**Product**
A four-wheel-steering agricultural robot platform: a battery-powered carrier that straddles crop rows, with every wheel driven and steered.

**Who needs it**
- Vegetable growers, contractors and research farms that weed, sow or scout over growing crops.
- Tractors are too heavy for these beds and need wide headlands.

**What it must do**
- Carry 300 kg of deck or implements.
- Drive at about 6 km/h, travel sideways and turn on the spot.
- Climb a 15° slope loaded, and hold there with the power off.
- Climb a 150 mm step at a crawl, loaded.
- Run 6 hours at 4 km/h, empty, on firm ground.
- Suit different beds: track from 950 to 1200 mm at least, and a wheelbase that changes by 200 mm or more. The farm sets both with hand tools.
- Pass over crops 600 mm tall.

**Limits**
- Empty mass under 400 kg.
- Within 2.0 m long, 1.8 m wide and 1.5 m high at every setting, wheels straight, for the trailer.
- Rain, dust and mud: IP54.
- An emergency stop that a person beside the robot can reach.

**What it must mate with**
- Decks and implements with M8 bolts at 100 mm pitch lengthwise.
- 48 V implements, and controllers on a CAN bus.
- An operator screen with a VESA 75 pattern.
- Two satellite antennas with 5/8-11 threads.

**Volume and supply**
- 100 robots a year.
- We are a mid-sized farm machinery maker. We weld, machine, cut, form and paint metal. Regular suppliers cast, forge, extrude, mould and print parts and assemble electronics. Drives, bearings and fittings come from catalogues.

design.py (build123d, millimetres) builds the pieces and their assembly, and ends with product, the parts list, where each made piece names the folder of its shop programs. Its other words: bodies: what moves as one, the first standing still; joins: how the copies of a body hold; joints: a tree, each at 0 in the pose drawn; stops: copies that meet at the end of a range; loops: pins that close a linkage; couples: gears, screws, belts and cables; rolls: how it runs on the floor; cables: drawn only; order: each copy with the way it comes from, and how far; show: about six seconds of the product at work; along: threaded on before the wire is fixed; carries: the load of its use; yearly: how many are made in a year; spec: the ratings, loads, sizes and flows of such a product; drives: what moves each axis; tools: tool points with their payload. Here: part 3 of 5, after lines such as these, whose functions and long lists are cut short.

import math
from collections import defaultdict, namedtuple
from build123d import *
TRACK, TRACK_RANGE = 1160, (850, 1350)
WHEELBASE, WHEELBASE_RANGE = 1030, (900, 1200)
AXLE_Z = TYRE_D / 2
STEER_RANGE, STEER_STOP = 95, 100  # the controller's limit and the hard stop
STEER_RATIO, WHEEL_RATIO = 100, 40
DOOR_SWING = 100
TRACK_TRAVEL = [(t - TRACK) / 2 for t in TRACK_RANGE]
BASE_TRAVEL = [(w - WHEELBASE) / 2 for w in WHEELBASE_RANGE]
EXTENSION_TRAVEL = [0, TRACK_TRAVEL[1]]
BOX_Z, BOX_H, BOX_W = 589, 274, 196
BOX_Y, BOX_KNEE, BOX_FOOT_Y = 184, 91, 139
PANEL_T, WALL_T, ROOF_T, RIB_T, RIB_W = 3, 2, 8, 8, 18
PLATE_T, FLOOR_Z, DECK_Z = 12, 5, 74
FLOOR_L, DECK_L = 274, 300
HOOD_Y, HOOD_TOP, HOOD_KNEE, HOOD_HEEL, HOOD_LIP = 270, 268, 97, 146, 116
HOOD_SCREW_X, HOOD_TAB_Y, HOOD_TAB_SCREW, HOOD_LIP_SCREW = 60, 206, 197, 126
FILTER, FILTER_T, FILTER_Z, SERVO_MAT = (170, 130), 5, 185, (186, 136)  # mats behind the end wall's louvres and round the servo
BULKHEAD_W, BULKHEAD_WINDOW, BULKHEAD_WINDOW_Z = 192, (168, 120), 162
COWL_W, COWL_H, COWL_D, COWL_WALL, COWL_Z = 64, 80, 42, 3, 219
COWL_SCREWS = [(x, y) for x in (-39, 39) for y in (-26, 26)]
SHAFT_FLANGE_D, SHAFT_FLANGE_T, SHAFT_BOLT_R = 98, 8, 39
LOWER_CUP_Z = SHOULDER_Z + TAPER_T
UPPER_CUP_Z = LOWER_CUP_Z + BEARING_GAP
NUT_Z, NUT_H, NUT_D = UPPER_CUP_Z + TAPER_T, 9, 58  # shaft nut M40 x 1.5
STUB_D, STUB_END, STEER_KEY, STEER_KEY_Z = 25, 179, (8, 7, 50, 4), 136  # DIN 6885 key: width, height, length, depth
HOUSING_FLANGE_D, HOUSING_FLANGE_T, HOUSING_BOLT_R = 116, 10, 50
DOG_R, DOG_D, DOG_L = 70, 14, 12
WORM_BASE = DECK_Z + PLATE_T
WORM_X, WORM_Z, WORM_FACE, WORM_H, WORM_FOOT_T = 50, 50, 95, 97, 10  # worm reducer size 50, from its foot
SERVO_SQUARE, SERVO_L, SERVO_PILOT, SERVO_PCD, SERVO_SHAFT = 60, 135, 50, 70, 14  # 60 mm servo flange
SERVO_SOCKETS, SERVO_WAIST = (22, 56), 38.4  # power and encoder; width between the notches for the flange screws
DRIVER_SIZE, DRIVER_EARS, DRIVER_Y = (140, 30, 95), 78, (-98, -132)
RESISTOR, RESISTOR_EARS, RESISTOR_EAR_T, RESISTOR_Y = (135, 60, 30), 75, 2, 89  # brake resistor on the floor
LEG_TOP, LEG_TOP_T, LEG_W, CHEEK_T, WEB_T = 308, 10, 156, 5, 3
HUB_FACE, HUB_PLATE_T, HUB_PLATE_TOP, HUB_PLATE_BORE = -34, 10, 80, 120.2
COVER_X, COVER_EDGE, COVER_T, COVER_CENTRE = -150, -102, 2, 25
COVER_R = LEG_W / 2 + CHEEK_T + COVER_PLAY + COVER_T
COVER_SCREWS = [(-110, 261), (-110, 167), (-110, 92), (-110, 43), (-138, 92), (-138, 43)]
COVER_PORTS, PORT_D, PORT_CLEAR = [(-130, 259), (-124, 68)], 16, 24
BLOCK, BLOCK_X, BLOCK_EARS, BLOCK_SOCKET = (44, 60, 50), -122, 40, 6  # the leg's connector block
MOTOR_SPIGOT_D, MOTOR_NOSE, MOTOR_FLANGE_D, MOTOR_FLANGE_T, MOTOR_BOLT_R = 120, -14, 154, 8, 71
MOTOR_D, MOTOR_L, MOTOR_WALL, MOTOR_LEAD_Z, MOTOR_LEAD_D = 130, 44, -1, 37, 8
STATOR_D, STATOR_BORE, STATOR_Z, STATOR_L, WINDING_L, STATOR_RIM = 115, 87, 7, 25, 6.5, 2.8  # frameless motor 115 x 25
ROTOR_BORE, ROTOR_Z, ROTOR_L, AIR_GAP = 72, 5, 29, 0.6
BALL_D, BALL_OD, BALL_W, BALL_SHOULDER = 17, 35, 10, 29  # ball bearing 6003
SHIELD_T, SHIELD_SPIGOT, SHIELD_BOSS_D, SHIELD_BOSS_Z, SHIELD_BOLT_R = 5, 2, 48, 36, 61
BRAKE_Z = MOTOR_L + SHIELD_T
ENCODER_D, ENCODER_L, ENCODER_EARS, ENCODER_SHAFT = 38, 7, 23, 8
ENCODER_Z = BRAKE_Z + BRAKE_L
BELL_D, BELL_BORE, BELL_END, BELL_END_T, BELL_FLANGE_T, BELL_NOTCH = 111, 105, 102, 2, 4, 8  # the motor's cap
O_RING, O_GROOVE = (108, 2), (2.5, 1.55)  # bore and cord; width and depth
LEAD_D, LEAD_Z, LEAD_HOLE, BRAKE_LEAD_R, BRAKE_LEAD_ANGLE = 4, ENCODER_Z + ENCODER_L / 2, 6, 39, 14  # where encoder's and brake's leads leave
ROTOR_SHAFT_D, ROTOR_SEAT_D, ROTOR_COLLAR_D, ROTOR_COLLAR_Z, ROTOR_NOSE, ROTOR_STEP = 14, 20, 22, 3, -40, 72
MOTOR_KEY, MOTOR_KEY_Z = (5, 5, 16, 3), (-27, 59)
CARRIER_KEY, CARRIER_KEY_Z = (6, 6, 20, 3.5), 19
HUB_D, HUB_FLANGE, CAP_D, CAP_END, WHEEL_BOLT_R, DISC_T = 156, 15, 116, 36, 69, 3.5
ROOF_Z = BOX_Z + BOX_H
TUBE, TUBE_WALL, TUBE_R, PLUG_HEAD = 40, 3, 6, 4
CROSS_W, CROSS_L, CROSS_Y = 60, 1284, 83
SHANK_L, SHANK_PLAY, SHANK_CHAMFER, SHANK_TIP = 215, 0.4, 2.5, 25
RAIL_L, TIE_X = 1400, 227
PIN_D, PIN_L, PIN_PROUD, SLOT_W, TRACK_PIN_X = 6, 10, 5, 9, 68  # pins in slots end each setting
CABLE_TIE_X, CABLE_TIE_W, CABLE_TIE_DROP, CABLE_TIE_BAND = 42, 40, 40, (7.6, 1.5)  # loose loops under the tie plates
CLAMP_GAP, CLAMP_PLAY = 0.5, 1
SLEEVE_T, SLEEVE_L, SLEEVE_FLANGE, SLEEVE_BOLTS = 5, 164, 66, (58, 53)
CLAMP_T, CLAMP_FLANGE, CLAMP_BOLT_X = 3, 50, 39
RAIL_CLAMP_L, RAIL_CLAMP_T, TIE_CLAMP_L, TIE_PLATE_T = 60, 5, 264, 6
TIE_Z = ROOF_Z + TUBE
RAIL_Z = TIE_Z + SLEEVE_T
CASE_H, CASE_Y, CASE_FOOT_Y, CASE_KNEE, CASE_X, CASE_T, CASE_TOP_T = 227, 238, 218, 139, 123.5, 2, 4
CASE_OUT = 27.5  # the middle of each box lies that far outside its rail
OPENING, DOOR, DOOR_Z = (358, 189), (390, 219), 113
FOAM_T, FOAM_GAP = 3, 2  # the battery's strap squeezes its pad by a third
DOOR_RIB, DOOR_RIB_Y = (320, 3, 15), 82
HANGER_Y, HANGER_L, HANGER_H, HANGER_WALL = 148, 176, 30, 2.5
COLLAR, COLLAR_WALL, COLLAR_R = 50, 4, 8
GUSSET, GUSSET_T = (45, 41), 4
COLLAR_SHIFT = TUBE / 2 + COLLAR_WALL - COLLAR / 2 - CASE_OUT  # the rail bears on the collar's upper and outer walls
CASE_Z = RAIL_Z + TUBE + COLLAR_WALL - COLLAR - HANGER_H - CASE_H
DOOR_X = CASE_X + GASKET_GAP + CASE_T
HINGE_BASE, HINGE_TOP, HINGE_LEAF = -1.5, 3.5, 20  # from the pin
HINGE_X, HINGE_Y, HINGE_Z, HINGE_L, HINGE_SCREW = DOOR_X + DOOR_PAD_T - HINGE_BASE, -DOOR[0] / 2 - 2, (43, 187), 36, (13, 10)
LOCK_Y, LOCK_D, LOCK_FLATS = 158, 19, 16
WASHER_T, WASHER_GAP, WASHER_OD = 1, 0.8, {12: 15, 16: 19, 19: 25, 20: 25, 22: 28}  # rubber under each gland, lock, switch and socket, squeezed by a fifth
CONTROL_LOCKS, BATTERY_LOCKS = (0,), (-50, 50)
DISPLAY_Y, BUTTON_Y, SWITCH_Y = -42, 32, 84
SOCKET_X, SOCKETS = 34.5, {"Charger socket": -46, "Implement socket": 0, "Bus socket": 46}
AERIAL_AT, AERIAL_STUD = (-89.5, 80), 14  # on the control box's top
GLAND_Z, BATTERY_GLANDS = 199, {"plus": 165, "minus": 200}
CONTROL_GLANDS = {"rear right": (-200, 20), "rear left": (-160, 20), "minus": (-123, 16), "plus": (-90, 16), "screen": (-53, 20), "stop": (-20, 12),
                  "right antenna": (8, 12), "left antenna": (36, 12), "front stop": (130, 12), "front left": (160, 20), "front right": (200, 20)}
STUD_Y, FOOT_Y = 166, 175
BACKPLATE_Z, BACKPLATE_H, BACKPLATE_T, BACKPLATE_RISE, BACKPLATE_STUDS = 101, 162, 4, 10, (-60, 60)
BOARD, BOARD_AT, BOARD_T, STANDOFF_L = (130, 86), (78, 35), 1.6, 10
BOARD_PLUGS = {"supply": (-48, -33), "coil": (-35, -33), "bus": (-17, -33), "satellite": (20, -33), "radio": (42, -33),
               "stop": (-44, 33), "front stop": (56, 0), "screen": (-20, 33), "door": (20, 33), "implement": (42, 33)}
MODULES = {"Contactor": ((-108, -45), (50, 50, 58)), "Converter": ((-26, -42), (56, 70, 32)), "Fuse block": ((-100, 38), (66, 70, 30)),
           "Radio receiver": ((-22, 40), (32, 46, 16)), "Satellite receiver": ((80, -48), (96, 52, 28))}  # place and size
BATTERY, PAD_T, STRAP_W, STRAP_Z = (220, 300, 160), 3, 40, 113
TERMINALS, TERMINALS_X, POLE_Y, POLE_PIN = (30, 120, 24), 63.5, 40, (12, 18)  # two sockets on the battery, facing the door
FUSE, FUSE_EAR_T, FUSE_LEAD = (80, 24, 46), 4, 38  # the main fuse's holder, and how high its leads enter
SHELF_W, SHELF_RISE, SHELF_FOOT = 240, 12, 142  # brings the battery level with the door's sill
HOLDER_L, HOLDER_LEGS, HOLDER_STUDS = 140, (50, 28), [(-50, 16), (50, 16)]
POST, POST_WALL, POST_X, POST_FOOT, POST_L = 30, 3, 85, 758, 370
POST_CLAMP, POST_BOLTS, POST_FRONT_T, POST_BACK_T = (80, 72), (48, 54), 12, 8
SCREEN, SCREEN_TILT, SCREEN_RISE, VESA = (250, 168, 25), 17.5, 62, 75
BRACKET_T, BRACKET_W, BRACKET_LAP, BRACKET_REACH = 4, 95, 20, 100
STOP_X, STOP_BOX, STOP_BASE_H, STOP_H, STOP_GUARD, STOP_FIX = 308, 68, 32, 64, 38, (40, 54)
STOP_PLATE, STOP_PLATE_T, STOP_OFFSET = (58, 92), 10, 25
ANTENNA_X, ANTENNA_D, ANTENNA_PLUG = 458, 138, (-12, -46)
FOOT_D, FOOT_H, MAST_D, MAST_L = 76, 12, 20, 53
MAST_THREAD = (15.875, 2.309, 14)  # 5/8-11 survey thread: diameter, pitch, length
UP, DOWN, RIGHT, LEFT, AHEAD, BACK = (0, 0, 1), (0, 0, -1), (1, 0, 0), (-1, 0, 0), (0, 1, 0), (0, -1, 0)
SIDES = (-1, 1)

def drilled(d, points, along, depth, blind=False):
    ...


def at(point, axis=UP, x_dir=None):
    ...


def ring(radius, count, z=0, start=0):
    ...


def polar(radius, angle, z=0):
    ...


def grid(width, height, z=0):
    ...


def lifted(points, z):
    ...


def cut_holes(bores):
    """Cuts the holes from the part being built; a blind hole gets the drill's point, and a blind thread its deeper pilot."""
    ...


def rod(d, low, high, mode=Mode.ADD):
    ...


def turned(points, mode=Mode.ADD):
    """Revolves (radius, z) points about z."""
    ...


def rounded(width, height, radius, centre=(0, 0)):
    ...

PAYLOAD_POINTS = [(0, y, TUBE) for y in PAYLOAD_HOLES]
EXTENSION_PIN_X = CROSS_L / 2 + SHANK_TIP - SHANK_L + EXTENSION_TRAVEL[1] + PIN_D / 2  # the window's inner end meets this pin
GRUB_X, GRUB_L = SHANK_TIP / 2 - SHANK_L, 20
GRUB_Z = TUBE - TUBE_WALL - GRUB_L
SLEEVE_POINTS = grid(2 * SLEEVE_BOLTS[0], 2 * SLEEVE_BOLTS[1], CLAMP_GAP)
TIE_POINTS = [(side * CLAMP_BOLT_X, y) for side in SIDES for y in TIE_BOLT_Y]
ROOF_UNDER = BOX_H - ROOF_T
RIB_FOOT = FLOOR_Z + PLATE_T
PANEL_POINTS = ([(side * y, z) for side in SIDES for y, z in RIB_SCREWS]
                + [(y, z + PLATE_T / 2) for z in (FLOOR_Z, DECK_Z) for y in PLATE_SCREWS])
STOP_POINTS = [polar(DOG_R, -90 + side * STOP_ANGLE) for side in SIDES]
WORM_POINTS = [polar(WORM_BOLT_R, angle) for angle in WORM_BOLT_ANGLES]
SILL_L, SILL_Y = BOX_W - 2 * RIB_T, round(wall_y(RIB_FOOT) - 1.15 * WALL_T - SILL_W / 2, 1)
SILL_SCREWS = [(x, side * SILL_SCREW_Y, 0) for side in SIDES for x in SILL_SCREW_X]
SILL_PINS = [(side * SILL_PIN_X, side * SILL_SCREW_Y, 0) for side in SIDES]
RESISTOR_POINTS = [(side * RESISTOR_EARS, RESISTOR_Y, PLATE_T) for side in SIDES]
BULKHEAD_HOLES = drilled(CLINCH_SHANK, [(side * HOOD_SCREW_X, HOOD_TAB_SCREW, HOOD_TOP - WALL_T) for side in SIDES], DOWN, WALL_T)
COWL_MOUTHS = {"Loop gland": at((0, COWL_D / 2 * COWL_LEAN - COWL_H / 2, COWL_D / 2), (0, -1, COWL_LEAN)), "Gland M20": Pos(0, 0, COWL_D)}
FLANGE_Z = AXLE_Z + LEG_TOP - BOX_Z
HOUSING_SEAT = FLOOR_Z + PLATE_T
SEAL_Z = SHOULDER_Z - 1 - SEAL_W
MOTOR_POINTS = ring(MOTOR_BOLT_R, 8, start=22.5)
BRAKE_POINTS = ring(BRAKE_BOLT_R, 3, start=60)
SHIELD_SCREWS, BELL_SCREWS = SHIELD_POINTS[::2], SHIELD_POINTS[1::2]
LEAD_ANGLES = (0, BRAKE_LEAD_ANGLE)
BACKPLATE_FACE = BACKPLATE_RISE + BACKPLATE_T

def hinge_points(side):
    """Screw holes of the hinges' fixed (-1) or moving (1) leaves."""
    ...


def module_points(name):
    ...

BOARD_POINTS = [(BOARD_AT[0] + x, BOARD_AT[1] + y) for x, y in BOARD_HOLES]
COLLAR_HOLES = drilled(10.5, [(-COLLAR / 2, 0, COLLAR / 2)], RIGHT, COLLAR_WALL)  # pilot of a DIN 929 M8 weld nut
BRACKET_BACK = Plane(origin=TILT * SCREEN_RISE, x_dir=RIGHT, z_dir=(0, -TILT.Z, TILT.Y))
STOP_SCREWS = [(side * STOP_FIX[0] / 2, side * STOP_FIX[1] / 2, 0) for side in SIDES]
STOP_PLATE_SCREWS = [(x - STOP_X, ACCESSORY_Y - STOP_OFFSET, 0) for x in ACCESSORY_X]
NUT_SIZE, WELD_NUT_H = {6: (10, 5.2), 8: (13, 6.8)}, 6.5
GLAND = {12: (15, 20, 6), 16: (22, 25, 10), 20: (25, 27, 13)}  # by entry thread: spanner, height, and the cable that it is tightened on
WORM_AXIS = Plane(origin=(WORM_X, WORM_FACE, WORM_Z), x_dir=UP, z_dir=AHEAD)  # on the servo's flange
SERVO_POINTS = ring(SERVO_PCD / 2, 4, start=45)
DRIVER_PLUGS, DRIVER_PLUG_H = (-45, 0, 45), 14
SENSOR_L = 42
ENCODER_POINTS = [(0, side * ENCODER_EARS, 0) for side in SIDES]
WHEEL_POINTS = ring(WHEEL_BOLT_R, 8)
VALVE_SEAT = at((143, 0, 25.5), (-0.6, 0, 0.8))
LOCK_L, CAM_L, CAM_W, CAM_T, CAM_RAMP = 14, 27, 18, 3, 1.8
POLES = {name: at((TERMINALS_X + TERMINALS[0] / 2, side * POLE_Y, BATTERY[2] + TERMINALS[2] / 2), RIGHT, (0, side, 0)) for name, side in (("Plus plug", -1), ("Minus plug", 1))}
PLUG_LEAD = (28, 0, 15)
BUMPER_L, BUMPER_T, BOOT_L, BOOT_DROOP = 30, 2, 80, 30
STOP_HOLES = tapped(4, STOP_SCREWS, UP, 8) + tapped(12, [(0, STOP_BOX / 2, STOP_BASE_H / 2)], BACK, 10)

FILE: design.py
def make_stop_lid():
    with BuildPart() as lid:
        extrude(Plane.XY.offset(STOP_BASE_H) * rounded(STOP_BOX, STOP_BOX, 5), STOP_H - STOP_BASE_H)
        fillet(lid.edges().group_by(Axis.Z)[-1], 2)
        turned([(22, STOP_H), (27, STOP_H), (25, STOP_H + STOP_GUARD, 1), (22, STOP_H + STOP_GUARD, 1)])  # guard, with two finger gaps
        extrude(Plane.YZ * rounded(26, 40, 10, (0, STOP_H + STOP_GUARD + 4)), 30, both=True, mode=Mode.SUBTRACT)
        cut_holes(drilled(7, [(0, -30, STOP_H + 14)], AHEAD, 60))  # padlock holes
        extrude(Plane.XY.offset(STOP_BASE_H) * rounded(STOP_BOX - 6, STOP_BOX - 6, 3), 12, mode=Mode.SUBTRACT)
        rod(18.1, STOP_H - 10, STOP_H, Mode.SUBTRACT)
    return lid.part


def make_stop_head():
    with BuildPart() as head:
        turned([(0, STOP_H - 5), (9, STOP_H - 5), (9, STOP_H + 14), (20, STOP_H + 14), (20, STOP_H + 28, 8), (0, STOP_H + 28)])
    return head.part


def make_antenna():
    radius = ANTENNA_D / 2
    with BuildPart() as antenna:
        with BuildSketch(Plane.XZ):
            with BuildLine():
                Polyline((0, 68), (0, 0), (14, 0), (16, 6), (32, 10), (40, 22), (radius - 8, 26), (radius, 31), (radius, 36), (radius - 1, 37), (radius, 38), (radius, 43))
                Spline((radius, 43), (radius - 8, 53), (radius / 2, 64), (0, 68), tangents=((0, 1), (-1, 0)))
            make_face()
        revolve(axis=Axis.Z)
        with Locations(ANTENNA_PLUG):  # TNC plug
            rod(13, 2, 26)
        rod(MAST_THREAD[0], 0, MAST_THREAD[2] + 3, Mode.SUBTRACT)
    return antenna.part


def make_magnetic_foot():
    with BuildPart() as foot:
        turned([(0, 0), (FOOT_D / 2, 0), (FOOT_D / 2, FOOT_H - 3, 3), (MAST_D, FOOT_H), (4, FOOT_H), (4, FOOT_H + 10), (0, FOOT_H + 10)])
    return foot.part


# ======== Where the copies stand, and the order in which they go in ========
PLACES, BODIES = defaultdict(list), defaultdict(list)
GROUPS, JOINS, JOINTS, STOPS, LOOPS, COUPLES, DRIVES = [], [], [], [], [], [], []
WORLD, TURNED = Location(), Rot(0, 0, 180)
ENDS, FLANKS = {-1: "rear", 1: "front"}, {-1: "left", 1: "right"}
CORNERS = [(sx, sy) for sy in SIDES for sx in SIDES]
LOOP_SIDE = {(1, -1): 1, (1, 1): -1, (-1, -1): -1, (-1, 1): -1}  # the cheek by which the cable enters each leg
WHEEL_TURN = {(1, -1): 67.5, (1, 1): -90, (-1, -1): 0, (-1, 1): 0}


def spot(frame, point=(0, 0, 0)):
    return [round(v, 3) for v in (frame * Pos(point)).position]


def way(frame, direction):
    return [round(b - a, 4) for a, b in zip(frame.position, (frame * Pos(direction)).position)]


def corner_name(sx, sy):
    return f"{ENDS[sy]} {FLANKS[sx]}"


def box_frame(sx, sy):
    return Pos(sx * TRACK / 2, sy * WHEELBASE / 2, BOX_Z) * Rot(0, 0, 90 - 90 * sy)


def leg_frame(sx, sy):
    return Pos(sx * TRACK / 2, sy * WHEELBASE / 2, AXLE_Z) * Rot(0, 0, 90 - 90 * sx)


def case_frame(sx):
    return Pos(sx * (TRACK / 2 + CASE_OUT), 0, CASE_Z) * Rot(0, 0, 90 - 90 * sx)


def upright(x, z=0, side=1):
    """Frame of a sheet that stands across x, with its y up."""
    return at((side * x, 0, z), (side, 0, 0), (0, side, 0))


def put(piece, body, *places):
    """Notes copies of a piece on a body, and gives their names."""
    first = len(PLACES[piece]) + 1
    PLACES[piece] += places
    copies = [f"{piece}-{first + k}" for k in range(len(places))]
    BODIES[body] += copies
    return copies


def join(kind, copies, others):
    JOINS.extend([copy, other, kind] for copy in copies for other in others)


def hinge(name, on, frame, axis, point=(0, 0, 0), moves=None, **words):
    JOINTS.append({"name": name, "type": "hinge", "on": on, "moves": moves or name, "at": spot(frame, point), "axis": way(frame, axis), **words})


def slide(name, on, moves, point, axis, travel, **words):
    JOINTS.append({"name": name, "type": "slide", "on": on, "moves": moves, "at": list(point), "axis": list(axis), "range": list(travel), **words})


def end_stops(joint, travel, pair):
    STOPS.extend({"joint": joint, "at": end, "between": pair} for end in travel)


class Bench:
    """Steps of assembly. A named bench is a group that is built aside and then goes in as one."""

    def __init__(self, name=None):
        self.name, self.steps = name, []

    def step(self, copies, frame=WORLD, side=UP, travel=60):
        self.steps.append({"put": copies, "from": way(frame, side), "travel": travel} if self.steps else {"put": copies})
        return copies

    def fit(self, piece, body, frame, side=UP, travel=60, points=((0, 0, 0),)):
        """Copies at points of a frame, which come from that side of it."""
        return self.step(put(piece, body, *[frame * Pos(p) for p in points]), frame, side, travel)

    def screw(self, piece, body, frame, points, side=UP, travel=60):
        """Screws, nuts and the like, whose own axis points to that side."""
        return self.step(put(piece, body, *[frame * at(p, side) for p in points]), frame, side, travel)

    def lift_in(self, copies, frame, *moves):
        self.steps.append({"put": copies, "path": [way(frame, move) for move in moves]})
        return copies

    def done(self):
        GROUPS.append({"group": self.name, "steps": self.steps})
        return ["@" + self.name]

    def take(self, bench, frame=WORLD, side=UP, travel=60):
        self.step(bench.done(), frame, side, travel)

    def panel_part(self, piece, size, body, frame, points, wall):
        """Goes through a panel whose outer face is z = 0, with a sealing washer in front and a nut behind."""
        self.fit(f"Sealing washer {size}", body, frame, UP, 60, lifted(points, 0))
        self.fit(piece, body, frame, UP, 60, lifted(points, WASHER_GAP))
        self.screw(f"Panel nut M{size}", body, frame, lifted(points, -wall), DOWN, 36)


MOTOR_AT = at((HUB_FACE - HUB_PLATE_T, 0, 0), LEFT, UP)
HUB_AT = at((0, 0, 0), RIGHT, UP)
BLOCK_AT = Pos(BLOCK_X, 0, LEG_TOP - LEG_TOP_T) * Rot(180, 0, 0)
WORM_AT = Pos(0, 0, WORM_BASE)
SERVO_AT = WORM_AT * Location(WORM_AXIS)
SENSOR_FACE = FLANGE_Z + DOG_L + 8 + 2  # 2 over the dog's screw head


def key_at(key, shaft_d, z):
    return at((shaft_d / 2 - key[3], 0, z), RIGHT, UP)

def build_hub_motor(name, frame):
    leg, spin = f"{name} leg", f"{name} rotor"
    rotor = Bench(f"{name} rotor set")
    shaft = rotor.fit("Rotor shaft", spin, frame)
    join("press", rotor.fit("Carrier key", spin, frame * key_at(CARRIER_KEY, ROTOR_SEAT_D, CARRIER_KEY_Z)), shaft)
    carrier = rotor.fit("Rotor carrier", spin, frame, UP, 110)
    magnets = rotor.fit("Rotor ring", spin, frame * Pos(0, 0, ROTOR_Z), UP, 110)
    join("press", carrier, shaft)
    join("glue", magnets, carrier)

    motor = Bench(f"{name} hub motor")
    housing = motor.fit("Motor housing", leg, frame)

    def bearing(z):
        outer, inner = put("Ball bearing outer ring", leg, frame * Pos(0, 0, z)), put("Ball bearing inner ring", spin, frame * Pos(0, 0, z))
        motor.step(outer + inner, frame, UP, 80)
        join("press", inner, shaft)
        return outer

    join("press", bearing(MOTOR_WALL - BALL_W), housing)
    stator = put("Stator stack", leg, frame * Pos(0, 0, STATOR_Z))
    motor.step(stator + put("Stator windings", leg, frame * Pos(0, 0, STATOR_Z)), frame)
    join("glue", stator, housing)
    motor.take(rotor, frame, UP, 100)
    bearing(SHIELD_BOSS_Z)
    motor.fit("Wave washer", leg, frame * Pos(0, 0, SHIELD_BOSS_Z + BALL_W), UP, 80)
    motor.fit("End shield", leg, frame, UP, 80)
    motor.screw("Cap screw M4x12", leg, frame, lifted(SHIELD_SCREWS, BRAKE_Z))
    keys = put("Motor key", spin, *[frame * key_at(MOTOR_KEY, ROTOR_SHAFT_D, z) for z in MOTOR_KEY_Z])
    join("press", motor.step(keys, frame, RIGHT, 80), shaft)
    motor.step(put("Brake body", leg, frame * Pos(0, 0, BRAKE_Z)) + put("Brake disc", spin, frame * Pos(0, 0, BRAKE_Z)), frame)
    motor.screw("Cap screw M5x50", leg, frame, lifted(BRAKE_POINTS, ENCODER_Z))
    disc = put("Encoder disc", spin, frame * Pos(0, 0, ENCODER_Z))
    motor.step(put("Encoder case", leg, frame * Pos(0, 0, ENCODER_Z)) + disc, frame)
    join("glue", disc, shaft)
    motor.screw("Cap screw M3x6", leg, frame, lifted(ENCODER_POINTS, ENCODER_Z + 1.5))
    cap = Bench(f"{name} cap set")
    cap.fit("Motor cap", leg, frame)
    cap.fit("O-ring", leg, frame * Pos(0, 0, BRAKE_Z + O_GROOVE[1] / 2), DOWN, 20)
    for angle in LEAD_ANGLES:
        cap.screw("Lead bush", leg, frame, [polar(BELL_D / 2, angle, LEAD_Z)], polar(1, angle), 20)
    motor.take(cap, frame, UP, 80)
    motor.screw("Cap screw M4x16", leg, frame, lifted(BELL_SCREWS, BRAKE_Z + BELL_FLANGE_T), UP, 80)
    # 3.7 N m all day at 2480 rpm, and 10.9 for seconds at the driver's 80 A, through 40:1 at 92%.
    # With 300 kg on board, the slope of 15 degrees asks 117 N m, and the step of 150 at a crawl 380; at 360 kg empty both are 6% more.
    DRIVES.append({"joint": f"{name} wheel", "by": stator + magnets, "rated": 135, "peak": 400, "speed": 372, "brake": True})
    return motor


def build_leg(bench, sx, sy):
    name, frame = corner_name(sx, sy), leg_frame(sx, sy)
    leg, wheel, spin = f"{name} leg", f"{name} wheel", f"{name} rotor"
    top = bench.fit("Leg top", leg, frame * Pos(0, 0, LEG_TOP - LEG_TOP_T))
    cheeks = bench.fit("Leg cheek", leg, frame * at((0, -LEG_W / 2, 0), BACK, RIGHT))
    cheeks = cheeks + bench.fit("Leg cheek", leg, frame * at((0, LEG_W / 2 + CHEEK_T, 0), BACK, RIGHT), DOWN)
    web = bench.fit("Leg web", leg, frame, RIGHT, 220)
    plate = bench.fit("Hub plate", leg, frame * at((HUB_FACE, 0, 0), LEFT, UP), UP, 130)
    join("weld", top + web + plate, cheeks)  # MAG fillets
    join("weld", web, top)
    bench.fit("Connector block", leg, frame * BLOCK_AT, LEFT, 70)
    bench.screw("Cap screw M4x10", leg, frame * BLOCK_AT, [(0, side * BLOCK_EARS, 3) for side in SIDES], UP, 300)

    bench.take(build_hub_motor(name, frame * MOTOR_AT), frame, LEFT, 160)
    hub = frame * HUB_AT
    drum, sun = put("Wheel hub drum", wheel, hub * Rot(0, 0, WHEEL_TURN[sx, sy])), put("Wheel hub sun gear", spin, hub)
    bench.step(put("Wheel hub spindle", leg, hub) + drum + sun, frame, RIGHT, 110)
    bench.screw("Cap screw M6x30", leg, frame * MOTOR_AT, lifted(MOTOR_POINTS, MOTOR_FLANGE_T), UP, 130)
    hinge(wheel, leg, Pos(frame.position), RIGHT)
    hinge(spin, leg, Pos(frame.position), RIGHT)
    COUPLES.append({"follows": spin, "drive": wheel, "ratio": -WHEEL_RATIO, "between": sun + drum, "unit": True})  # the drum is the ring gear

    dog = (0, -sx * sy * DOG_R)
    bench.fit("Stop sleeve", leg, frame, UP, 30, [(*dog, LEG_TOP)])
    bench.screw("Cap screw M8x25", leg, frame, [(*dog, LEG_TOP + DOG_L)])


def build_steering(bench, sx, sy):
    name, frame = corner_name(sx, sy), box_frame(sx, sy)
    box, leg, spin = f"{name} box", f"{name} leg", f"{name} worm"
    shaft = bench.fit("Steering shaft", leg, frame)
    bench.screw("Bolt M8x20", leg, frame, ring(SHAFT_BOLT_R, 6, FLANGE_Z + SHAFT_FLANGE_T), UP, 230)

    floor = Bench(f"{name} floor set")
    plate = floor.fit("Floor", box, frame * Pos(0, 0, FLOOR_Z))
    housing = floor.fit("Bearing housing", box, frame)
    floor.screw("Cap screw M6x20", box, frame, ring(HOUSING_BOLT_R, 6, HOUSING_SEAT + HOUSING_FLANGE_T), UP, 80)

    def bearing(on, z, side, travel):
        cup, cone = put("Taper bearing cup", box, frame * at((0, 0, z), side)), put("Taper bearing cone", leg, frame * at((0, 0, z), side))
        on.step(cup + cone, frame, side, travel)
        join("press", cup, housing)
        return cone

    join("press", bearing(floor, LOWER_CUP_Z, DOWN, 50), shaft)
    join("press", floor.fit("Shaft seal", box, frame * Pos(0, 0, SEAL_Z), DOWN, 30), housing)
    floor.screw("Stop sleeve", box, frame, lifted(STOP_POINTS, FLOOR_Z), DOWN, 30)
    floor.screw("Cap screw M8x25", box, frame, lifted(STOP_POINTS, FLOOR_Z - DOG_L), DOWN)
    floor.fit("Home sensor", box, frame * Pos(0, -DOG_R, SENSOR_FACE), UP, 90)
    floor.fit("Sensor nut", box, frame * Pos(0, -DOG_R, HOUSING_SEAT), UP, 70)
    floor.fit("Brake resistor", box, frame * Pos(0, RESISTOR_Y, HOUSING_SEAT), UP, 80)
    floor.screw("Cap screw M4x10", box, frame, lifted(RESISTOR_POINTS, HOUSING_SEAT + RESISTOR_EAR_T), UP, 80)
    bench.take(floor, frame, UP, 210)
    bench.fit("Cone spacer", leg, frame * Pos(0, 0, LOWER_CUP_Z), UP, 160)
    bearing(bench, UPPER_CUP_Z, UP, 140)
    bench.fit("Shaft nut", leg, frame * Pos(0, 0, NUT_Z), UP, 120)

    bench.fit("Deck", box, frame * Pos(0, 0, DECK_Z), UP, 120)
    join("press", bench.fit("Steering key", leg, frame * key_at(STEER_KEY, STUB_D, STEER_KEY_Z), UP, 100), shaft)
    worm, worm_wheel = put("Worm", spin, frame * SERVO_AT), put("Worm wheel", leg, frame * WORM_AT)
    bench.step(put("Worm reducer case", box, frame * WORM_AT) + worm_wheel + worm, frame, UP, 110)
    bench.screw("Cap screw M8x20", box, frame * WORM_AT, lifted(WORM_POINTS, WORM_FOOT_T), UP, 120)
    for piece, y in zip(("Wheel driver", "Steering driver"), DRIVER_Y):
        place = frame * Pos(0, y, WORM_BASE)
        bench.step(put(piece, box, place) + put(f"{piece} plugs", box, place), frame, UP, 110)
    bench.screw("Cap screw M4x12", box, frame, [(side * DRIVER_EARS, y, WORM_BASE + 3) for side in SIDES for y in DRIVER_Y], UP, 130)

    shell, sills, bulkhead = build_box_frame(name, frame)
    bench.take(shell, frame, RIGHT, BOX_W + 10)
    for pin, sill in zip(bench.fit("Locating pin", box, frame, DOWN, 30, lifted(SILL_PINS, FLOOR_Z)), sills):
        join("press", [pin], [sill, *plate])
    bench.screw("Countersunk screw M6x20", box, frame, lifted(SILL_SCREWS, FLOOR_Z), DOWN, 30)
    servo = put("Servo case", box, frame * SERVO_AT) + put("Servo shaft", spin, frame * SERVO_AT)
    bench.step(servo, frame, AHEAD, 160)
    bench.screw("Cap screw M5x16", box, frame * SERVO_AT, lifted(SERVO_POINTS, 6), UP, 160)
    join("glue", bench.fit("Servo mat", box, frame * at((0, BOX_Y, BULKHEAD_WINDOW_Z), AHEAD, RIGHT)), bulkhead)
    hinge(f"{name} steering", box, Pos(frame.position), UP, moves=leg, range=[-STEER_RANGE, STEER_RANGE])
    hinge(spin, box, frame * SERVO_AT, UP)
    COUPLES.append({"follows": spin, "drive": f"{name} steering", "ratio": STEER_RATIO, "between": worm + worm_wheel, "unit": True})
    # 1.27 N m through 100:1 at 43% running; from rest the worm passes 29% of the servo's 3.8 N m peak. With 300 kg on board a standing tyre
    # scrubs with 35 N m, with 58 on the low side of the slope, and with 100 while two wheels carry all; rolling, it asks a third of that.
    DRIVES.append({"joint": f"{name} steering", "by": servo, "rated": 55, "peak": 110, "speed": 180, "brake": False})


def build_box_frame(name, frame):
    box, bench, walls, sills = f"{name} box", Bench(f"{name} box frame"), {}, []
    roof = bench.fit("Roof", box, frame * Pos(0, 0, ROOF_UNDER))
    for wall, place in (("End wall", frame * TURNED), ("Bulkhead", frame)):
        ribs = bench.step(put("Rib", box, *[place * upright(x) for x in (-BOX_W / 2, BOX_W / 2 - RIB_T)]), frame, DOWN)
        walls[wall] = bench.fit(wall, box, place, AHEAD)
        sill = bench.fit("Sill", box, place * Pos(0, SILL_Y, RIB_FOOT), BACK)
        join("weld", ribs + walls[wall], roof + sill)  # MAG, tight seams from inside
        join("weld", ribs, walls[wall])
        sills += sill
    nuts = bench.screw("Clinch nut M4", box, frame, [(*hole.at[:2], hole.at[2] - WALL_T) for hole in BULKHEAD_HOLES], DOWN, 30)
    join("press", nuts, walls["Bulkhead"])
    join("glue", bench.fit("Filter mat", box, frame * at((0, WALL_T - BOX_Y, FILTER_Z), AHEAD, RIGHT)), walls["End wall"])
    return bench, sills, walls["Bulkhead"]


def close_box(bench, sx, sy):
    name, frame, inboard = corner_name(sx, sy), box_frame(sx, sy), -sx * sy
    box = f"{name} box"
    for piece, side in (("Outer panel", -inboard), ("Inner panel", inboard)):
        panel = frame * upright(BOX_W / 2, side=side)
        bench.fit(piece, box, panel)
        bench.screw("Button screw M6x16", box, panel, lifted(PANEL_POINTS, PANEL_T))

    cowl, seat = Bench(f"{name} cowl set"), panel * Pos(0, COWL_Z, PANEL_T)
    cowl.fit("Cable cowl", box, seat)
    for gland, mouth in COWL_MOUTHS.items():
        cowl.fit(gland, box, seat * mouth)
        nut = put("Gland nut M20", box, seat * mouth * at((0, 0, -COWL_WALL), DOWN))
        cowl.lift_in(nut, seat, way(mouth, (0, 0, -8)), (0, 0, -COWL_D))
    bench.take(cowl, seat)
    bench.screw("Button screw M3x6", box, seat, lifted(COWL_SCREWS, COWL_WALL))

    hood = Bench(f"{name} hood set")
    shell = hood.fit("Hood", box, frame)
    for x, side in ((-BOX_W / 2, DOWN), (BOX_W / 2 - WALL_T, UP)):
        join("weld", hood.fit("Hood cheek", box, frame * upright(x), side), shell)  # TIG, ground flush
    bench.take(hood, frame, AHEAD, 140)
    bench.screw("Button screw M4x8", box, frame, [(side * HOOD_SCREW_X, HOOD_TAB_SCREW, HOOD_TOP) for side in SIDES])
    bench.screw("Button screw M4x8", box, frame, [(side * HOOD_SCREW_X, HOOD_LIP_SCREW, FLOOR_Z - WALL_T) for side in SIDES], DOWN, 20)


def cover_leg(bench, sx, sy):
    name, frame = corner_name(sx, sy), leg_frame(sx, sy)
    leg, cover = f"{name} leg", Bench(f"{name} cover set")
    join("weld", cover.fit("Leg cover", leg, frame), cover.fit("Cover band", leg, frame, RIGHT))  # TIG, ground flush; stitched well clear of the screws, which spring the band in by its play
    bench.take(cover, frame, LEFT, 70)
    for side in SIDES:
        out = (0, side, 0)
        bench.screw("Button screw M5x8", leg, frame, [(x, side * COVER_R, z) for x, z in COVER_SCREWS], out, 30)
        for k, (x, z) in enumerate(COVER_PORTS):
            used = k == 0 and side == LOOP_SIDE[sx, sy]
            bench.screw("Grommet" if used else "Blind grommet", leg, frame, [(x, side * COVER_R, z)], out, 30)


TYRES = []


def fit_wheel(bench, sx, sy):
    wheel, frame = f"{corner_name(sx, sy)} wheel", leg_frame(sx, sy) * HUB_AT * Rot(0, 0, WHEEL_TURN[sx, sy])
    tyre = put("Tyre", wheel, frame * Rot(90 - 90 * sx, 0, 0))  # all lugs point the same way
    bench.step(put("Rim", wheel, frame) + tyre + put("Tyre valve", wheel, frame * VALVE_SEAT), frame, UP, 180)
    bench.screw("Bolt M8x16", wheel, frame, lifted(WHEEL_POINTS, HUB_FLANGE + DISC_T), UP, 80)
    TYRES.append([wheel, *tyre])


def build_corner(sx, sy):
    bench = Bench(f"{corner_name(sx, sy)} corner")
    for stage in (build_leg, build_steering, close_box, cover_leg, fit_wheel):
        stage(bench, sx, sy)
    return bench


INNER_FACE = upright(CASE_T - CASE_X)
BACKPLATE_AT = INNER_FACE * Pos(0, BACKPLATE_Z)
DOOR_AT = upright(DOOR_X, DOOR_Z)
BATTERY_Z = 2 * CASE_T + SHELF_RISE + PAD_T
BATTERY_AT = Pos(CASE_T - CASE_X + BATTERY[0] / 2, 0, BATTERY_Z)
FUSE_AT = INNER_FACE * Pos(0, BATTERY_Z + BATTERY[2] + HOLDER_STUDS[0][1], CASE_T)
DOOR_WAY = 2 * CASE_X + 10
BOARD_Z = BACKPLATE_FACE + STANDOFF_L


def pad_points(side, drop=0):
    return [(HINGE_Y + side * HINGE_SCREW[0], z - drop, 0) for z in HINGE_Z]


def weld_case(bench, body, frame, kind, stud, studs):
    wrap = bench.fit("Case wrap", body, frame)
    shelf = bench.fit("Battery shelf", body, frame * BATTERY_AT * Pos(0, 0, CASE_T - BATTERY_Z)) if kind == "Battery" else []
    join("weld", shelf, wrap)  # spot welds
    back = bench.fit(f"{kind} back", body, frame * upright(-CASE_X), DOWN)
    join("weld", bench.fit(stud, body, frame * INNER_FACE, UP, 200, lifted(studs, 0)), back)  # capacitor discharge
    front = bench.fit("Case front", body, frame * upright(CASE_X - CASE_T))
    top = bench.fit(f"{kind} top", body, frame * Pos(0, 0, CASE_H - CASE_TOP_T))
    join("weld", back + front, wrap + top)  # TIG, ground flush
    join("weld", top, wrap)
    join("weld", bench.fit("Case hinge pad", body, frame * upright(CASE_X), UP, 30, pad_points(-1)), front)  # TIG
    for side in SIDES:
        seat = frame * Pos(0, side * HANGER_Y, CASE_H)
        hanger = bench.fit("Hanger", body, seat)
        seat *= Pos(COLLAR_SHIFT, 0, HANGER_H)
        collar = bench.fit("Hanger collar", body, seat)
        gusset = bench.fit("Hanger gusset", body, seat * at((COLLAR / 2, GUSSET_T / 2, 0), BACK, RIGHT), AHEAD)
        join("weld", bench.screw("Weld nut M8", body, seat, [COLLAR_HOLES[0].at], LEFT, 30), collar)  # projection welded
        join("weld", hanger, top + collar + gusset)  # MAG fillets
        join("weld", gusset, collar)
    return shelf


def hang_door(bench, body, frame, kind, locks):
    name, face = f"{kind.lower()} door", frame * DOOR_AT
    door = Bench(f"{name} set")
    leaf = door.fit(f"{kind} door", name, face * Pos(0, 0, -CASE_T))
    ribs = door.fit("Door rib", name, face * Pos(0, 0, -CASE_T - DOOR_RIB[2]), DOWN, 30, [(0, side * DOOR_RIB_Y, 0) for side in SIDES])
    join("weld", ribs + door.fit("Door hinge pad", name, face, UP, 30, pad_points(1, DOOR_Z)), leaf)  # TIG, stitched
    join("glue", door.fit("Door seal", name, face * at((0, 0, -CASE_T), DOWN, RIGHT)), leaf)
    turns = {}
    for k, y in enumerate(locks):
        lock, seat = f"{name} lock {k + 1}", face * Pos(LOCK_Y, y, WASHER_GAP)
        door.fit(f"Sealing washer {LOCK_D}", name, face * Pos(LOCK_Y, y))
        barrel, plug = put(f"{kind} lock barrel", name, seat), put(f"{kind} lock plug", lock, seat)
        door.step(barrel + plug, seat)
        door.screw("Lock nut", name, face, [(LOCK_Y, y, -CASE_T)], DOWN, 30)
        door.fit("Lock cam", lock, seat, DOWN, 30)
        door.screw("Button screw M5x8", lock, seat, [(0, 0, -LOCK_L - CAM_T - 0.1)], DOWN, 30)
        hinge(lock, name, seat, UP, range=[0, 90], holds_by=plug + barrel)
        turns[lock] = 90
    if kind == "Control":
        door.panel_part("Charge display", 22, name, face, [(DISPLAY_Y, 0)], CASE_T)
        door.panel_part("Power button", 16, name, face, [(BUTTON_Y, 0)], CASE_T)
        door.panel_part("Main switch", 22, name, face, [(SWITCH_Y, 0)], CASE_T)
    bench.lift_in(door.done(), face, (-7, 0, 0), (0, 0, 60))
    for z in HINGE_Z:
        pin = frame * Pos(HINGE_X, HINGE_Y, z)
        leaves = bench.step(put("Hinge fixed leaf", body, pin) + put("Hinge moving leaf", name, pin), frame, RIGHT, 30)
    heads = frame * upright(HINGE_X + HINGE_TOP)
    bench.screw("Countersunk screw M4x10", body, heads, hinge_points(-1))
    bench.screw("Countersunk screw M4x10", name, heads, hinge_points(1))
    hinge(name, body, pin, DOWN, range=[0, DOOR_SWING], after=turns, holds_by="hand")
    STOPS.append({"joint": name, "at": DOOR_SWING, "between": leaves})


def fit_gland(bench, body, frame, y, size):
    mouth = frame * at((-CASE_X, y, GLAND_Z), LEFT)
    bench.fit(f"Sealing washer {size}", body, mouth)
    bench.fit(f"Gland M{size}", body, mouth * Pos(0, 0, WASHER_GAP))
    bench.lift_in(put(f"Gland nut M{size}", body, mouth * at((0, 0, -CASE_T), DOWN)), frame, (12, 0, 0), (0, -y, -60), (2 * CASE_X, 0, 0))


def build_control_box(bench, body, frame):
    studs = [(side * STUD_Y, BACKPLATE_Z + y) for side in SIDES for y in BACKPLATE_STUDS]
    weld_case(bench, body, frame, "Control", "Weld stud M6x25", studs)
    for y, size in CONTROL_GLANDS.values():
        fit_gland(bench, body, frame, y, size)
    for piece, y in SOCKETS.items():
        bench.panel_part(piece, 22, body, frame * Pos(0, 0, CASE_H), [(SOCKET_X, y)], CASE_TOP_T)
    bench.panel_part("Aerial", 16, body, frame * Pos(0, 0, CASE_H), [AERIAL_AT], CASE_TOP_T)

    plate, seat = Bench("backplate set"), frame * BACKPLATE_AT
    plate.fit("Backplate", body, seat * Pos(0, 0, BACKPLATE_RISE))
    for name, (middle, _) in MODULES.items():
        plate.fit(name, body, seat * Pos(*middle, BACKPLATE_FACE), UP, 90)
        plate.screw("Cap screw M4x8", body, seat, lifted(module_points(name), BACKPLATE_FACE + 3), UP, 90)
    plate.fit("Standoff", body, seat, UP, 90, lifted(BOARD_POINTS, BACKPLATE_FACE))
    plate.fit("Controller board", body, seat * Pos(*BOARD_AT, BOARD_Z), UP, 90)
    plate.screw("Cap screw M3x6", body, seat, lifted(BOARD_POINTS, BOARD_Z + BOARD_T), UP, 90)
    bench.fit("Backplate spacer", body, frame * INNER_FACE, UP, DOOR_WAY, lifted(studs, 0))
    bench.take(plate, seat, UP, DOOR_WAY)
    bench.screw("Locking nut M6", body, frame * INNER_FACE, lifted(studs, BACKPLATE_FACE), UP, DOOR_WAY)
    hang_door(bench, body, frame, "Control", CONTROL_LOCKS)


def build_battery_box(bench, body, frame):
    top = BATTERY_Z + BATTERY[2]
    studs, upper_studs = [(side * STUD_Y, STRAP_Z) for side in SIDES], [(x, top + y) for x, y in HOLDER_STUDS]
    shelf = weld_case(bench, body, frame, "Battery", "Weld stud M6x16", studs + upper_studs)
    for y in BATTERY_GLANDS.values():
        fit_gland(bench, body, frame, y, 16)
    seat = frame * BATTERY_AT
    join("glue", bench.lift_in(put("Battery pad", body, seat * Pos(0, 0, -PAD_T)), frame, (0, 0, 20), (DOOR_WAY, 0, 0)), shelf)
    bench.fit("Battery holder", body, frame * INNER_FACE * Pos(0, top), UP, DOOR_WAY)
    bench.fit("Main fuse", body, frame * FUSE_AT, UP, DOOR_WAY)
    bench.screw("Locking nut M6", body, frame * INNER_FACE, lifted(upper_studs, CASE_T + FUSE_EAR_T), UP, DOOR_WAY)
    battery = bench.fit("Battery", body, seat, RIGHT, DOOR_WAY)
    for plug, pole in POLES.items():
        join("press", bench.fit(plug, body, seat * pole, UP, CASE_X), battery)
    strap, seat = Bench("strap set"), frame * INNER_FACE * Pos(0, STRAP_Z)
    band = strap.fit("Battery strap", body, seat)
    join("glue", strap.fit("Strap pad", body, seat * Pos(0, 0, BATTERY[0] + FOAM_GAP - FOAM_T), AHEAD), band)
    bench.take(strap, seat, UP, DOOR_WAY)
    bench.screw("Locking nut M6", body, frame * INNER_FACE, lifted(studs, CASE_T), UP, DOOR_WAY)
    hang_door(bench, body, frame, "Battery", BATTERY_LOCKS)


def finish_rail(bench, body, rail, frame):
    for side in SIDES:
        join("press", bench.fit("Square plug", body, frame * at((0, side * RAIL_L / 2, TUBE / 2), (0, side, 0), RIGHT), UP, 30), rail)
    join("crimp", bench.fit("Rivet nut M8", body, frame, UP, 40, PAYLOAD_POINTS), rail)


def build_rail(sx):
    body, frame, bench = f"{FLANKS[sx]} rail", Pos(sx * TRACK / 2, 0, RAIL_Z), Bench(f"{FLANKS[sx]} rail set")
    (build_control_box if sx > 0 else build_battery_box)(bench, body, case_frame(sx))
    rail = bench.fit("Rail", body, frame, AHEAD, RAIL_L)
    for piece, reach in (("Set screw M8x20", TUBE / 2 + 20 + CASE_OUT), ("Nut M8", COLLAR / 2 - COLLAR_SHIFT + WELD_NUT_H)):
        bench.screw(piece, body, case_frame(sx), [(-reach, side * HANGER_Y, CASE_H + HANGER_H + COLLAR / 2) for side in SIDES], LEFT, 30)
    finish_rail(bench, body, rail, frame)
    return bench, rail


RAIL_PINS = {}
TUBE_Y = {sy: [sy * (WHEELBASE / 2 + side * CROSS_Y) for side in SIDES] for sy in SIDES}  # inner, outer


def extensions(name):
    return [f"{name} {place} extension" for place in ("inner", "outer")]


def fit_extensions(bench, sy, k, tube):
    """In both ends of the inner (0) or outer (1) tube. A set screw, reached through the tube's slot, locks each and takes up its play."""
    beam = f"{ENDS[sy]} beam"
    for sx in SIDES:
        name, frame = extensions(corner_name(sx, sy))[k], Pos(sx * CROSS_L / 2, TUBE_Y[sy][k], ROOF_Z) * Rot(0, 0, 90 - 90 * sx)
        aside = Bench(f"{name} set")
        bar = aside.fit("Tube extension", name, frame)
        grub = aside.screw("Set screw M8x20", name, frame, [(GRUB_X, 0, GRUB_Z)], DOWN, 40)
        bench.take(aside, frame, RIGHT, SHANK_L + 10)
        pin = bench.fit("Stop pin", beam, frame * Pos(EXTENSION_PIN_X - CROSS_L / 2, 0, TUBE - PIN_L), UP, 20)
        join("press", pin, tube)
        slide(name, beam, name, spot(frame), (sx, 0, 0), EXTENSION_TRAVEL, holds_by=grub + tube)
        STOPS.extend({"joint": name, "at": end, "between": bar + other} for end, other in zip(EXTENSION_TRAVEL, (tube, pin)))


def build_axle(sy):
    """Two corners on their pair of cross tubes."""
    beam, bench = f"{ENDS[sy]} beam", Bench(f"{ENDS[sy]} axle")
    inner, outer = [Pos(0, y, ROOF_Z) * Rot(0, 0, 90 + 90 * sy) for y in TUBE_Y[sy]]
    tubes = bench.step(put("Cross tube", beam, inner))
    fit_extensions(bench, sy, 0, tubes)
    for sx in SIDES:
        name = corner_name(sx, sy)
        corner = build_corner(sx, sy)
        pin = corner.fit("Stop pin", f"{name} box", box_frame(sx, sy) * Pos(-sx * sy * TRACK_PIN_X, -CROSS_Y, BOX_H + PIN_PROUD - PIN_L), UP, 20)
        join("press", pin, [f"Roof-{len(PLACES['Roof'])}"])
        bench.take(corner, WORLD, DOWN, 60)
        end_stops(f"{name} track", TRACK_TRAVEL, pin + tubes)
    tubes = tubes + bench.fit("Cross tube", beam, outer)
    fit_extensions(bench, sy, 1, tubes[1:])
    for sx in SIDES:
        name = corner_name(sx, sy)
        for k, y in enumerate(TUBE_Y[sy]):
            frame, hat_set = Pos(sx * TRACK / 2, y, ROOF_Z), Bench(f"{name} sleeve {k + 1}")
            sleeve = hat_set.fit("Sleeve", f"{name} box", frame)
            if sy < 0 and k == 0:
                RAIL_PINS[sx] = hat_set.fit("Stop pin", f"{name} box", frame * Pos(0, 0, TUBE + SLEEVE_T + PIN_PROUD - PIN_L), UP, 20)
                join("press", RAIL_PINS[sx], sleeve)
            studs = hat_set.fit("Weld stud M8x20", f"{name} box", frame, UP, 30, [(side * CLAMP_BOLT_X, 0, TUBE + SLEEVE_T) for side in SIDES])
            join("weld", studs, sleeve)  # drawn arc
            bench.take(hat_set)
            bench.screw("Bolt M8x16", f"{name} box", frame, lifted(SLEEVE_POINTS, CLAMP_GAP + SLEEVE_T), UP, 70)
        slide(f"{name} track", beam, f"{name} box", (sx * TRACK / 2, sy * WHEELBASE / 2, ROOF_Z), (sx, 0, 0), TRACK_TRAVEL, holds_by=sleeve + tubes[1:],
              after=dict.fromkeys(extensions(name), EXTENSION_TRAVEL[1]))
    return bench


POST_AT = Pos(POST_X, TUBE_Y[-1][1] + (CROSS_W + POST) / 2, POST_FOOT)
BRACKET_AT = POST_AT * Pos(0, -POST / 2, POST_L)
SCREEN_AT = BRACKET_AT * Location(BRACKET_BACK) * Pos(0, 0, BRACKET_T)
STOP_AT = {sy: Rot(0, 0, 90 + 90 * sy) * Pos(STOP_X, TUBE_Y[-1][1] + STOP_OFFSET, TIE_Z + STOP_PLATE_T) for sy in SIDES}
ANTENNA_AT = {sx: Pos(sx * ANTENNA_X, TUBE_Y[-1][1], TIE_Z + FOOT_H + MAST_L) for sx in SIDES}


def fit_screen(bench, body):
    post = Bench("screen set")
    tube = post.fit("Screen post", body, POST_AT)
    gussets = post.step(put("Screen gusset", body, *[BRACKET_AT * upright(x) for x in (-POST / 2 - BRACKET_T, POST / 2)]))
    join("weld", gussets, tube + post.fit("Screen bracket", body, BRACKET_AT * Location(BRACKET_BACK)))  # MAG fillets
    heads = [SCREEN_AT * at(p, (p[0], 0, 0)) for p in grid(SCREEN[0] + 2 * BUMPER_T, SCREEN[1] - 1.4 * BUMPER_L, SCREEN[2] / 2)]
    post.step([copy for part in ("case", "gasket", "glass") for copy in put(f"Screen {part}", body, SCREEN_AT)] + put("Screen screw", body, *heads), SCREEN_AT)
    post.screw("Cap screw M4x10", body, SCREEN_AT, grid(VESA, VESA, -BRACKET_T), DOWN)
    bench.take(post, WORLD, UP, 200)
    clamp = at((POST_X, TUBE_Y[-1][1] - CROSS_W / 2 - POST_FRONT_T, ROOF_Z + TUBE / 2), AHEAD, RIGHT)
    reach = POST_FRONT_T + CROSS_W + POST
    bench.fit("Post clamp", body, clamp, DOWN)
    bench.step(put("Post strap", body, clamp * Pos(0, 0, reach)), WORLD, DOWN, 130)
    bench.screw("Cap screw M6x110", body, clamp, grid(*POST_BOLTS, reach + POST_BACK_T), UP, 120)


def fit_stop_button(bench, sy):
    """One at the rear right and one at the front left, so that a person on any side reaches one."""
    name, body, frame = f"{ENDS[sy]} stop", f"{ENDS[sy]} beam", STOP_AT[sy]
    stop, plate = Bench(f"{name} set"), frame * Pos(0, 0, -STOP_PLATE_T)
    stop.fit("Stop plate", body, plate)
    head = put("Stop head", f"{name} head", frame)
    lid = put("Stop lid", body, frame)
    stop.step(put("Stop base", body, frame) + lid + head)
    stop.screw("Countersunk screw M4x16", body, plate, STOP_SCREWS, DOWN, 30)
    stop.screw("Gland M12", body, frame, [STOP_HOLES[-1].at], AHEAD, 30)
    bench.take(stop)
    bench.screw("Countersunk screw M5x50", body, plate, lifted(STOP_PLATE_SCREWS, -TUBE), DOWN)
    slide(f"{name} button", body, f"{name} head", spot(frame, (0, 0, STOP_H)), DOWN, (0, 5), holds_by=head + lid)


def fit_antenna(bench, body, sx):
    name, frame = f"{FLANKS[sx]} antenna", ANTENNA_AT[sx]
    antenna = Bench(f"{name} set")
    antenna.fit("Magnetic foot", name, frame * Pos(0, 0, -MAST_L - FOOT_H))
    antenna.fit("Antenna mast", name, frame * Pos(0, 0, -MAST_L))
    antenna.fit("Antenna", name, frame)
    bench.take(antenna, WORLD, UP, 80)
    slide(name, body, name, spot(frame), UP, (0, 80), loose=True)  # it sticks by its magnet, and is moved inboard before the track is narrowed


def lengthwise_tube(name, rear, front, x, z, tube, clamp, pin, **words):
    """It slides in the clamps of both ends."""
    slide(name, rear, name, (x, TUBE_Y[-1][0], z), AHEAD, BASE_TRAVEL, holds_by=clamp + tube, **words)
    end_stops(name, BASE_TRAVEL, pin + tube)
    LOOPS.append({"between": [name, front], "type": "slot", "at": [x, TUBE_Y[1][0], z + TUBE / 2], "axis": UP, "along": AHEAD})

def build_robot():
    bench = Bench()
    ties = {}
    for sx in SIDES:
        ties[sx] = bench.fit("Rail", f"{FLANKS[sx]} tie", Pos(sx * TIE_X, 0, TIE_Z))
        finish_rail(bench, f"{FLANKS[sx]} tie", ties[sx], Pos(sx * TIE_X, 0, TIE_Z))
    for sy in SIDES:
        beam, clamps, pins = f"{ENDS[sy]} beam", {}, []
        bench.take(build_axle(sy), WORLD, DOWN, 80)
        for sx in SIDES:
            frame = Pos(sx * TIE_X, sy * WHEELBASE / 2, TIE_Z)
            clamps[sx] = bench.fit("Tie clamp", beam, frame)
            bench.screw("Bolt M8x60", beam, frame, lifted(TIE_POINTS, CLAMP_GAP + CLAMP_T), UP, 110)
            under = frame * Pos(0, 0, -TUBE - TIE_PLATE_T)
            bench.fit("Tie plate", beam, under, DOWN)
            pins += bench.screw("Bolt M6x50", beam, under, [(0, -sy * CROSS_Y, 0)], DOWN)  # its tip is the stop pin in the tie's slot
            bench.screw("Button screw M6x16", beam, under, [(0, sy * CROSS_Y, 0)], DOWN, 30)
            bench.screw("Locking nut M8", beam, under, lifted(TIE_POINTS, 0), DOWN, 30)
            bench.steps.append({"put": put("Cable tie", beam, frame * Pos(-sx * CABLE_TIE_X, 0, -TUBE)), "in_place": "threaded"})
        slide(f"{ENDS[sy]} wheelbase", "left tie", beam, (-TIE_X, sy * WHEELBASE / 2, TIE_Z), (0, sy, 0), BASE_TRAVEL, holds_by=clamps[-1] + ties[-1])
        end_stops(f"{ENDS[sy]} wheelbase", BASE_TRAVEL, pins[:1] + ties[-1])
        if sy < 0:
            lengthwise_tube("right tie", beam, "front beam", TIE_X, TIE_Z, ties[1], clamps[1], pins[1:], after={"front wheelbase": sum(BASE_TRAVEL)})
    for sx in SIDES:
        name, rear, x = f"{FLANKS[sx]} rail", f"{corner_name(sx, -1)} box", sx * TRACK / 2
        rail_set, rail = build_rail(sx)
        bench.take(rail_set, WORLD, UP, 340)
        for sy in SIDES[::-1]:
            box = f"{corner_name(sx, sy)} box"
            clamps = bench.fit("Rail clamp", box, WORLD, UP, 60, [(x, y, RAIL_Z) for y in TUBE_Y[sy]])
            bench.screw("Locking nut M8", box, WORLD, [(x + side * CLAMP_BOLT_X, y, RAIL_Z + CLAMP_GAP + RAIL_CLAMP_T) for y in TUBE_Y[sy] for side in SIDES])
        lengthwise_tube(name, rear, f"{corner_name(sx, 1)} box", x, RAIL_Z, rail, clamps[:1], RAIL_PINS[sx])
    fit_screen(bench, "rear beam")
    for sy in SIDES:
        fit_stop_button(bench, sy)
    for sx in SIDES:
        fit_antenna(bench, "rear beam", sx)
    return GROUPS + bench.steps


ORDER = build_robot()


# ======== Cables ========
def lead(d, *runs, finish="black rubber", widest=15):
    """A cable along runs of (body, frame, corner points); each corner is rounded as widely as its two legs allow."""
    corners = [(body, Vector(spot(frame, p))) for body, frame, points in runs for p in points]
    legs = [b - a for (_, a), (_, b) in zip(corners, corners[1:])]
    turns = [0, *[math.tan(math.radians(a.get_angle(b)) / 2) for a, b in zip(legs, legs[1:])], 0]
    through = [(corners[0][0], corners[0][1], legs[0])]
    for k in range(1, len(legs)):
        body, point = corners[k]
        radius = min(widest * d, *[0.98 * legs[j].length / max(turns[j] + turns[j + 1], 0.01) for j in (k - 1, k)])
        reach = radius * turns[k]
        through += [(body, point + leg.normalized() * side * reach, leg) for side, leg in zip(SIDES if reach > 1 else (0,), legs[k - 1:])]
    through.append((*corners[-1], legs[-1]))
    return {"d": d, "finish": finish, "through": [[body, [round(v, 2) for v in p], [round(v, 4) for v in leg.normalized()]] for body, p, leg in through]}


def jumper(d, body, frame, start, end, height, **words):
    """From one plug up to that height, across, and down on another."""
    return lead(d, (body, frame, [start, (*start[:2], height), (*end[:2], height), end]), **words)


def driver_plug(driver, k, shift=0):
    """Top of the supply (0), motor (1) or feedback (2) plug of the wheel's (0) or the steering's (1) driver."""
    return (DRIVER_PLUGS[k] + shift, DRIVER_Y[driver] - 3, WORM_BASE + DRIVER_SIZE[2] + DRIVER_PLUG_H)


def terminal(name, x=0, y=0):
    """A point on top of a unit on the backplate."""
    (mx, my), size = MODULES[name]
    return (mx + x, my + y, BACKPLATE_FACE + size[2] + (8 if name in ("Contactor", "Radio receiver", "Satellite receiver") else 0))


def board_plug(name):
    x, y = BOARD_PLUGS[name]
    return (BOARD_AT[0] + x, BOARD_AT[1] + y, BOARD_Z + BOARD_T)


HARNESS_D, LOOP_D, POWER_D, THIN_D = (GLAND[size][2] for size in (20, 20, 16, 12))
COWL_FRONT = BOX_W / 2 + PANEL_T + COWL_D
LANES = {"rear right": 368, "rear left": 353, "minus": 340, "plus": 328, "screen": 315, "stop": 304, "right antenna": 296, "left antenna": 288, "front stop": 288, "front left": 345, "front right": 365}
CONTROL, PLATE = "right rail", case_frame(1) * BACKPLATE_AT
GLAND_LEVEL, AXLE_Y = CASE_Z + GLAND_Z, WHEELBASE / 2
CROSSING = [(-260, 828), (-150, 827), (0, 808), (150, 827), (225, 827)]  # where the bundle hangs in its two cable ties, as (x, z)
BUNDLE = {"harness": (-8, 0), "plus": (7, 11), "minus": (7, -1), "coax": (-9, 13)}  # each cable's place in it, as (y, z)
# How far each cable sags beside the control box: its slack for the widest track and the longest wheelbase
SAGS = {"rear right": 140, "rear left": 175, "minus": 170, "plus": 155, "screen": 90, "stop": 120, "right antenna": 70, "left antenna": 105, "front stop": 165, "front left": 168, "front right": 138}


def crossing(strand, sy=-1):
    y, rise = BUNDLE[strand]
    return [(x, sy * AXLE_Y + y, z + rise) for x, z in CROSSING]


def into_control_box(name, end, height):
    """The last runs of a cable: along its lane, through its gland, and down on a terminal."""
    y, size = CONTROL_GLANDS[name]
    start = AXLE_Y if name.startswith("front") else -AXLE_Y
    sag = [(LANES[name], start + share * (y - start), GLAND_LEVEL - SAGS[name]) for share in (0.17, 0.83)]
    return [(CONTROL, WORLD, [*sag, (LANES[name], y, GLAND_LEVEL)]),
            (CONTROL, PLATE, [*[(y, GLAND_Z - BACKPLATE_Z, z) for z in (-CASE_T - GLAND[size][1], 7, height)], (*end[:2], height), end])]


def corner_cables(sx, sy):
    name, frame, inboard = corner_name(sx, sy), box_frame(sx, sy), -sx * sy
    box, leg, beam, on_leg = f"{name} box", f"{name} leg", f"{ENDS[sy]} beam", leg_frame(sx, sy)
    supply, motor, home = driver_plug(0, 0, 6), driver_plug(0, 1), driver_plug(1, 2, 10)
    level = BOX_Z + COWL_Z
    harness = [(box, frame, [supply, (*supply[:2], COWL_Z + 32), (inboard * 40, 0, COWL_Z), (inboard * (COWL_FRONT + GLAND[20][1]), 0, COWL_Z)])]
    if sx < 0:
        harness += [(box, frame, [(inboard * (COWL_FRONT + 80), 0, COWL_Z)]),
                    (beam, WORLD, [*crossing("harness", sy), (LANES[name], sy * AXLE_Y, level - 8)])]
    else:
        harness += [(box, WORLD, [(LANES[name], sy * AXLE_Y, level)])]
    harness += into_control_box(name, terminal("Fuse block", 22 * sy, -16 * sx * sy), 110 + 12 * sx)

    (port_x, port_z), side = COVER_PORTS[0], LOOP_SIDE[sx, sy]
    if sy < 0:
        slack = [(port_x, side * 290, port_z + 72), (port_x, side * 290, port_z)]
    else:
        slack = [(COVER_X - 30, side * 30, LEG_TOP + 30), (COVER_X - 22, side * 125, port_z - 70), (port_x - 10, side * 275, port_z - 130),
                 (port_x, side * 280, port_z - 48), (port_x, side * 140, port_z)]
    loop = [(box, frame, [motor, (*motor[:2], COWL_Z + 29), (inboard * 35, -12, COWL_Z + 9)]),
            (box, frame * upright(BOX_W / 2 + PANEL_T, COWL_Z, inboard) * COWL_MOUTHS["Loop gland"], [(0, 0, z) for z in (-49, -9, GLAND[20][1], 94)]),
            (leg, on_leg, [*slack, (port_x, side * (BLOCK[1] / 2 - BLOCK_SOCKET), port_z)])]

    under = LEG_TOP - LEG_TOP_T - BLOCK[2]
    phases, brake, encoder = (spot(MOTOR_AT, p) for p in ((STATOR_D / 2 - STATOR_RIM, 0, MOTOR_LEAD_Z), polar(BRAKE_LEAD_R, BRAKE_LEAD_ANGLE, LEAD_Z), (ENCODER_D / 2, 0, LEAD_Z)))
    above_cap = spot(MOTOR_AT, polar(BELL_D, BRAKE_LEAD_ANGLE, LEAD_Z))
    dump, dump_x = driver_plug(0, 1, -12), 5 - RESISTOR[0] / 2
    sockets = [spot(SERVO_AT, (SERVO_SQUARE / 2 + 16, 0, z)) for z in SERVO_SOCKETS]
    return [lead(HARNESS_D, *harness), lead(LOOP_D, *loop),
            lead(7, (leg, on_leg, [(BLOCK_X + 14, 0, under), (BLOCK_X + 14, 0, 190), (phases[0], 0, 120), phases]), finish="orange rubber"),
            lead(LEAD_D, (leg, on_leg, [(BLOCK_X, 20, under), (BLOCK_X, 20, 190), above_cap, brake])),
            lead(LEAD_D, (leg, on_leg, [(BLOCK_X - 14, 0, under), (BLOCK_X - 14, 0, 190), (encoder[0], 0, 120), encoder]), finish="green rubber"),
            jumper(7, box, frame, driver_plug(0, 0, -13), driver_plug(1, 0, 13), 220),
            jumper(5, box, frame, driver_plug(0, 2), driver_plug(1, 2, -10), 215, finish="violet rubber"),
            jumper(7, box, frame, driver_plug(1, 1), sockets[0], 256, finish="orange rubber"),
            jumper(6, box, frame, driver_plug(1, 2), sockets[1], 246, finish="green rubber"),
            lead(5, (box, frame, [dump, (*dump[:2], 232), (dump_x, -DECK_L / 2 - 11, 232), (dump_x, -DECK_L / 2 - 9, 58), (dump_x, -60, 58), (dump_x, 0, 36),
                                  (dump_x, RESISTOR_Y - RESISTOR[1] / 2, 36)]), finish="white rubber", widest=3.2),
            lead(4, (box, frame, [home, (*home[:2], 210), (home[0], -DECK_L / 2 - 11, 210), (home[0], -DECK_L / 2 - 9, 58), (0, -DOG_R, 58), (0, -DOG_R, SENSOR_FACE + SENSOR_L)]), widest=4)]


PLUG_LEADS = {name: spot(BATTERY_AT * pole, PLUG_LEAD) for name, pole in POLES.items()}
FUSE_IN, FUSE_OUT = (spot(FUSE_AT, (side * FUSE[0] / 2, 0, FUSE_LEAD)) for side in SIDES)


def fuse_lead():
    """The one short length that lies ahead of the main fuse; it touches no metal."""
    start, reach = PLUG_LEADS["Plus plug"], -POLE_Y - 70
    return lead(POWER_D, ("left rail", case_frame(-1), [start, (start[0], reach, start[2]), (FUSE_IN[0], reach, FUSE_IN[2]), FUSE_IN]), finish="red rubber", widest=3.2)
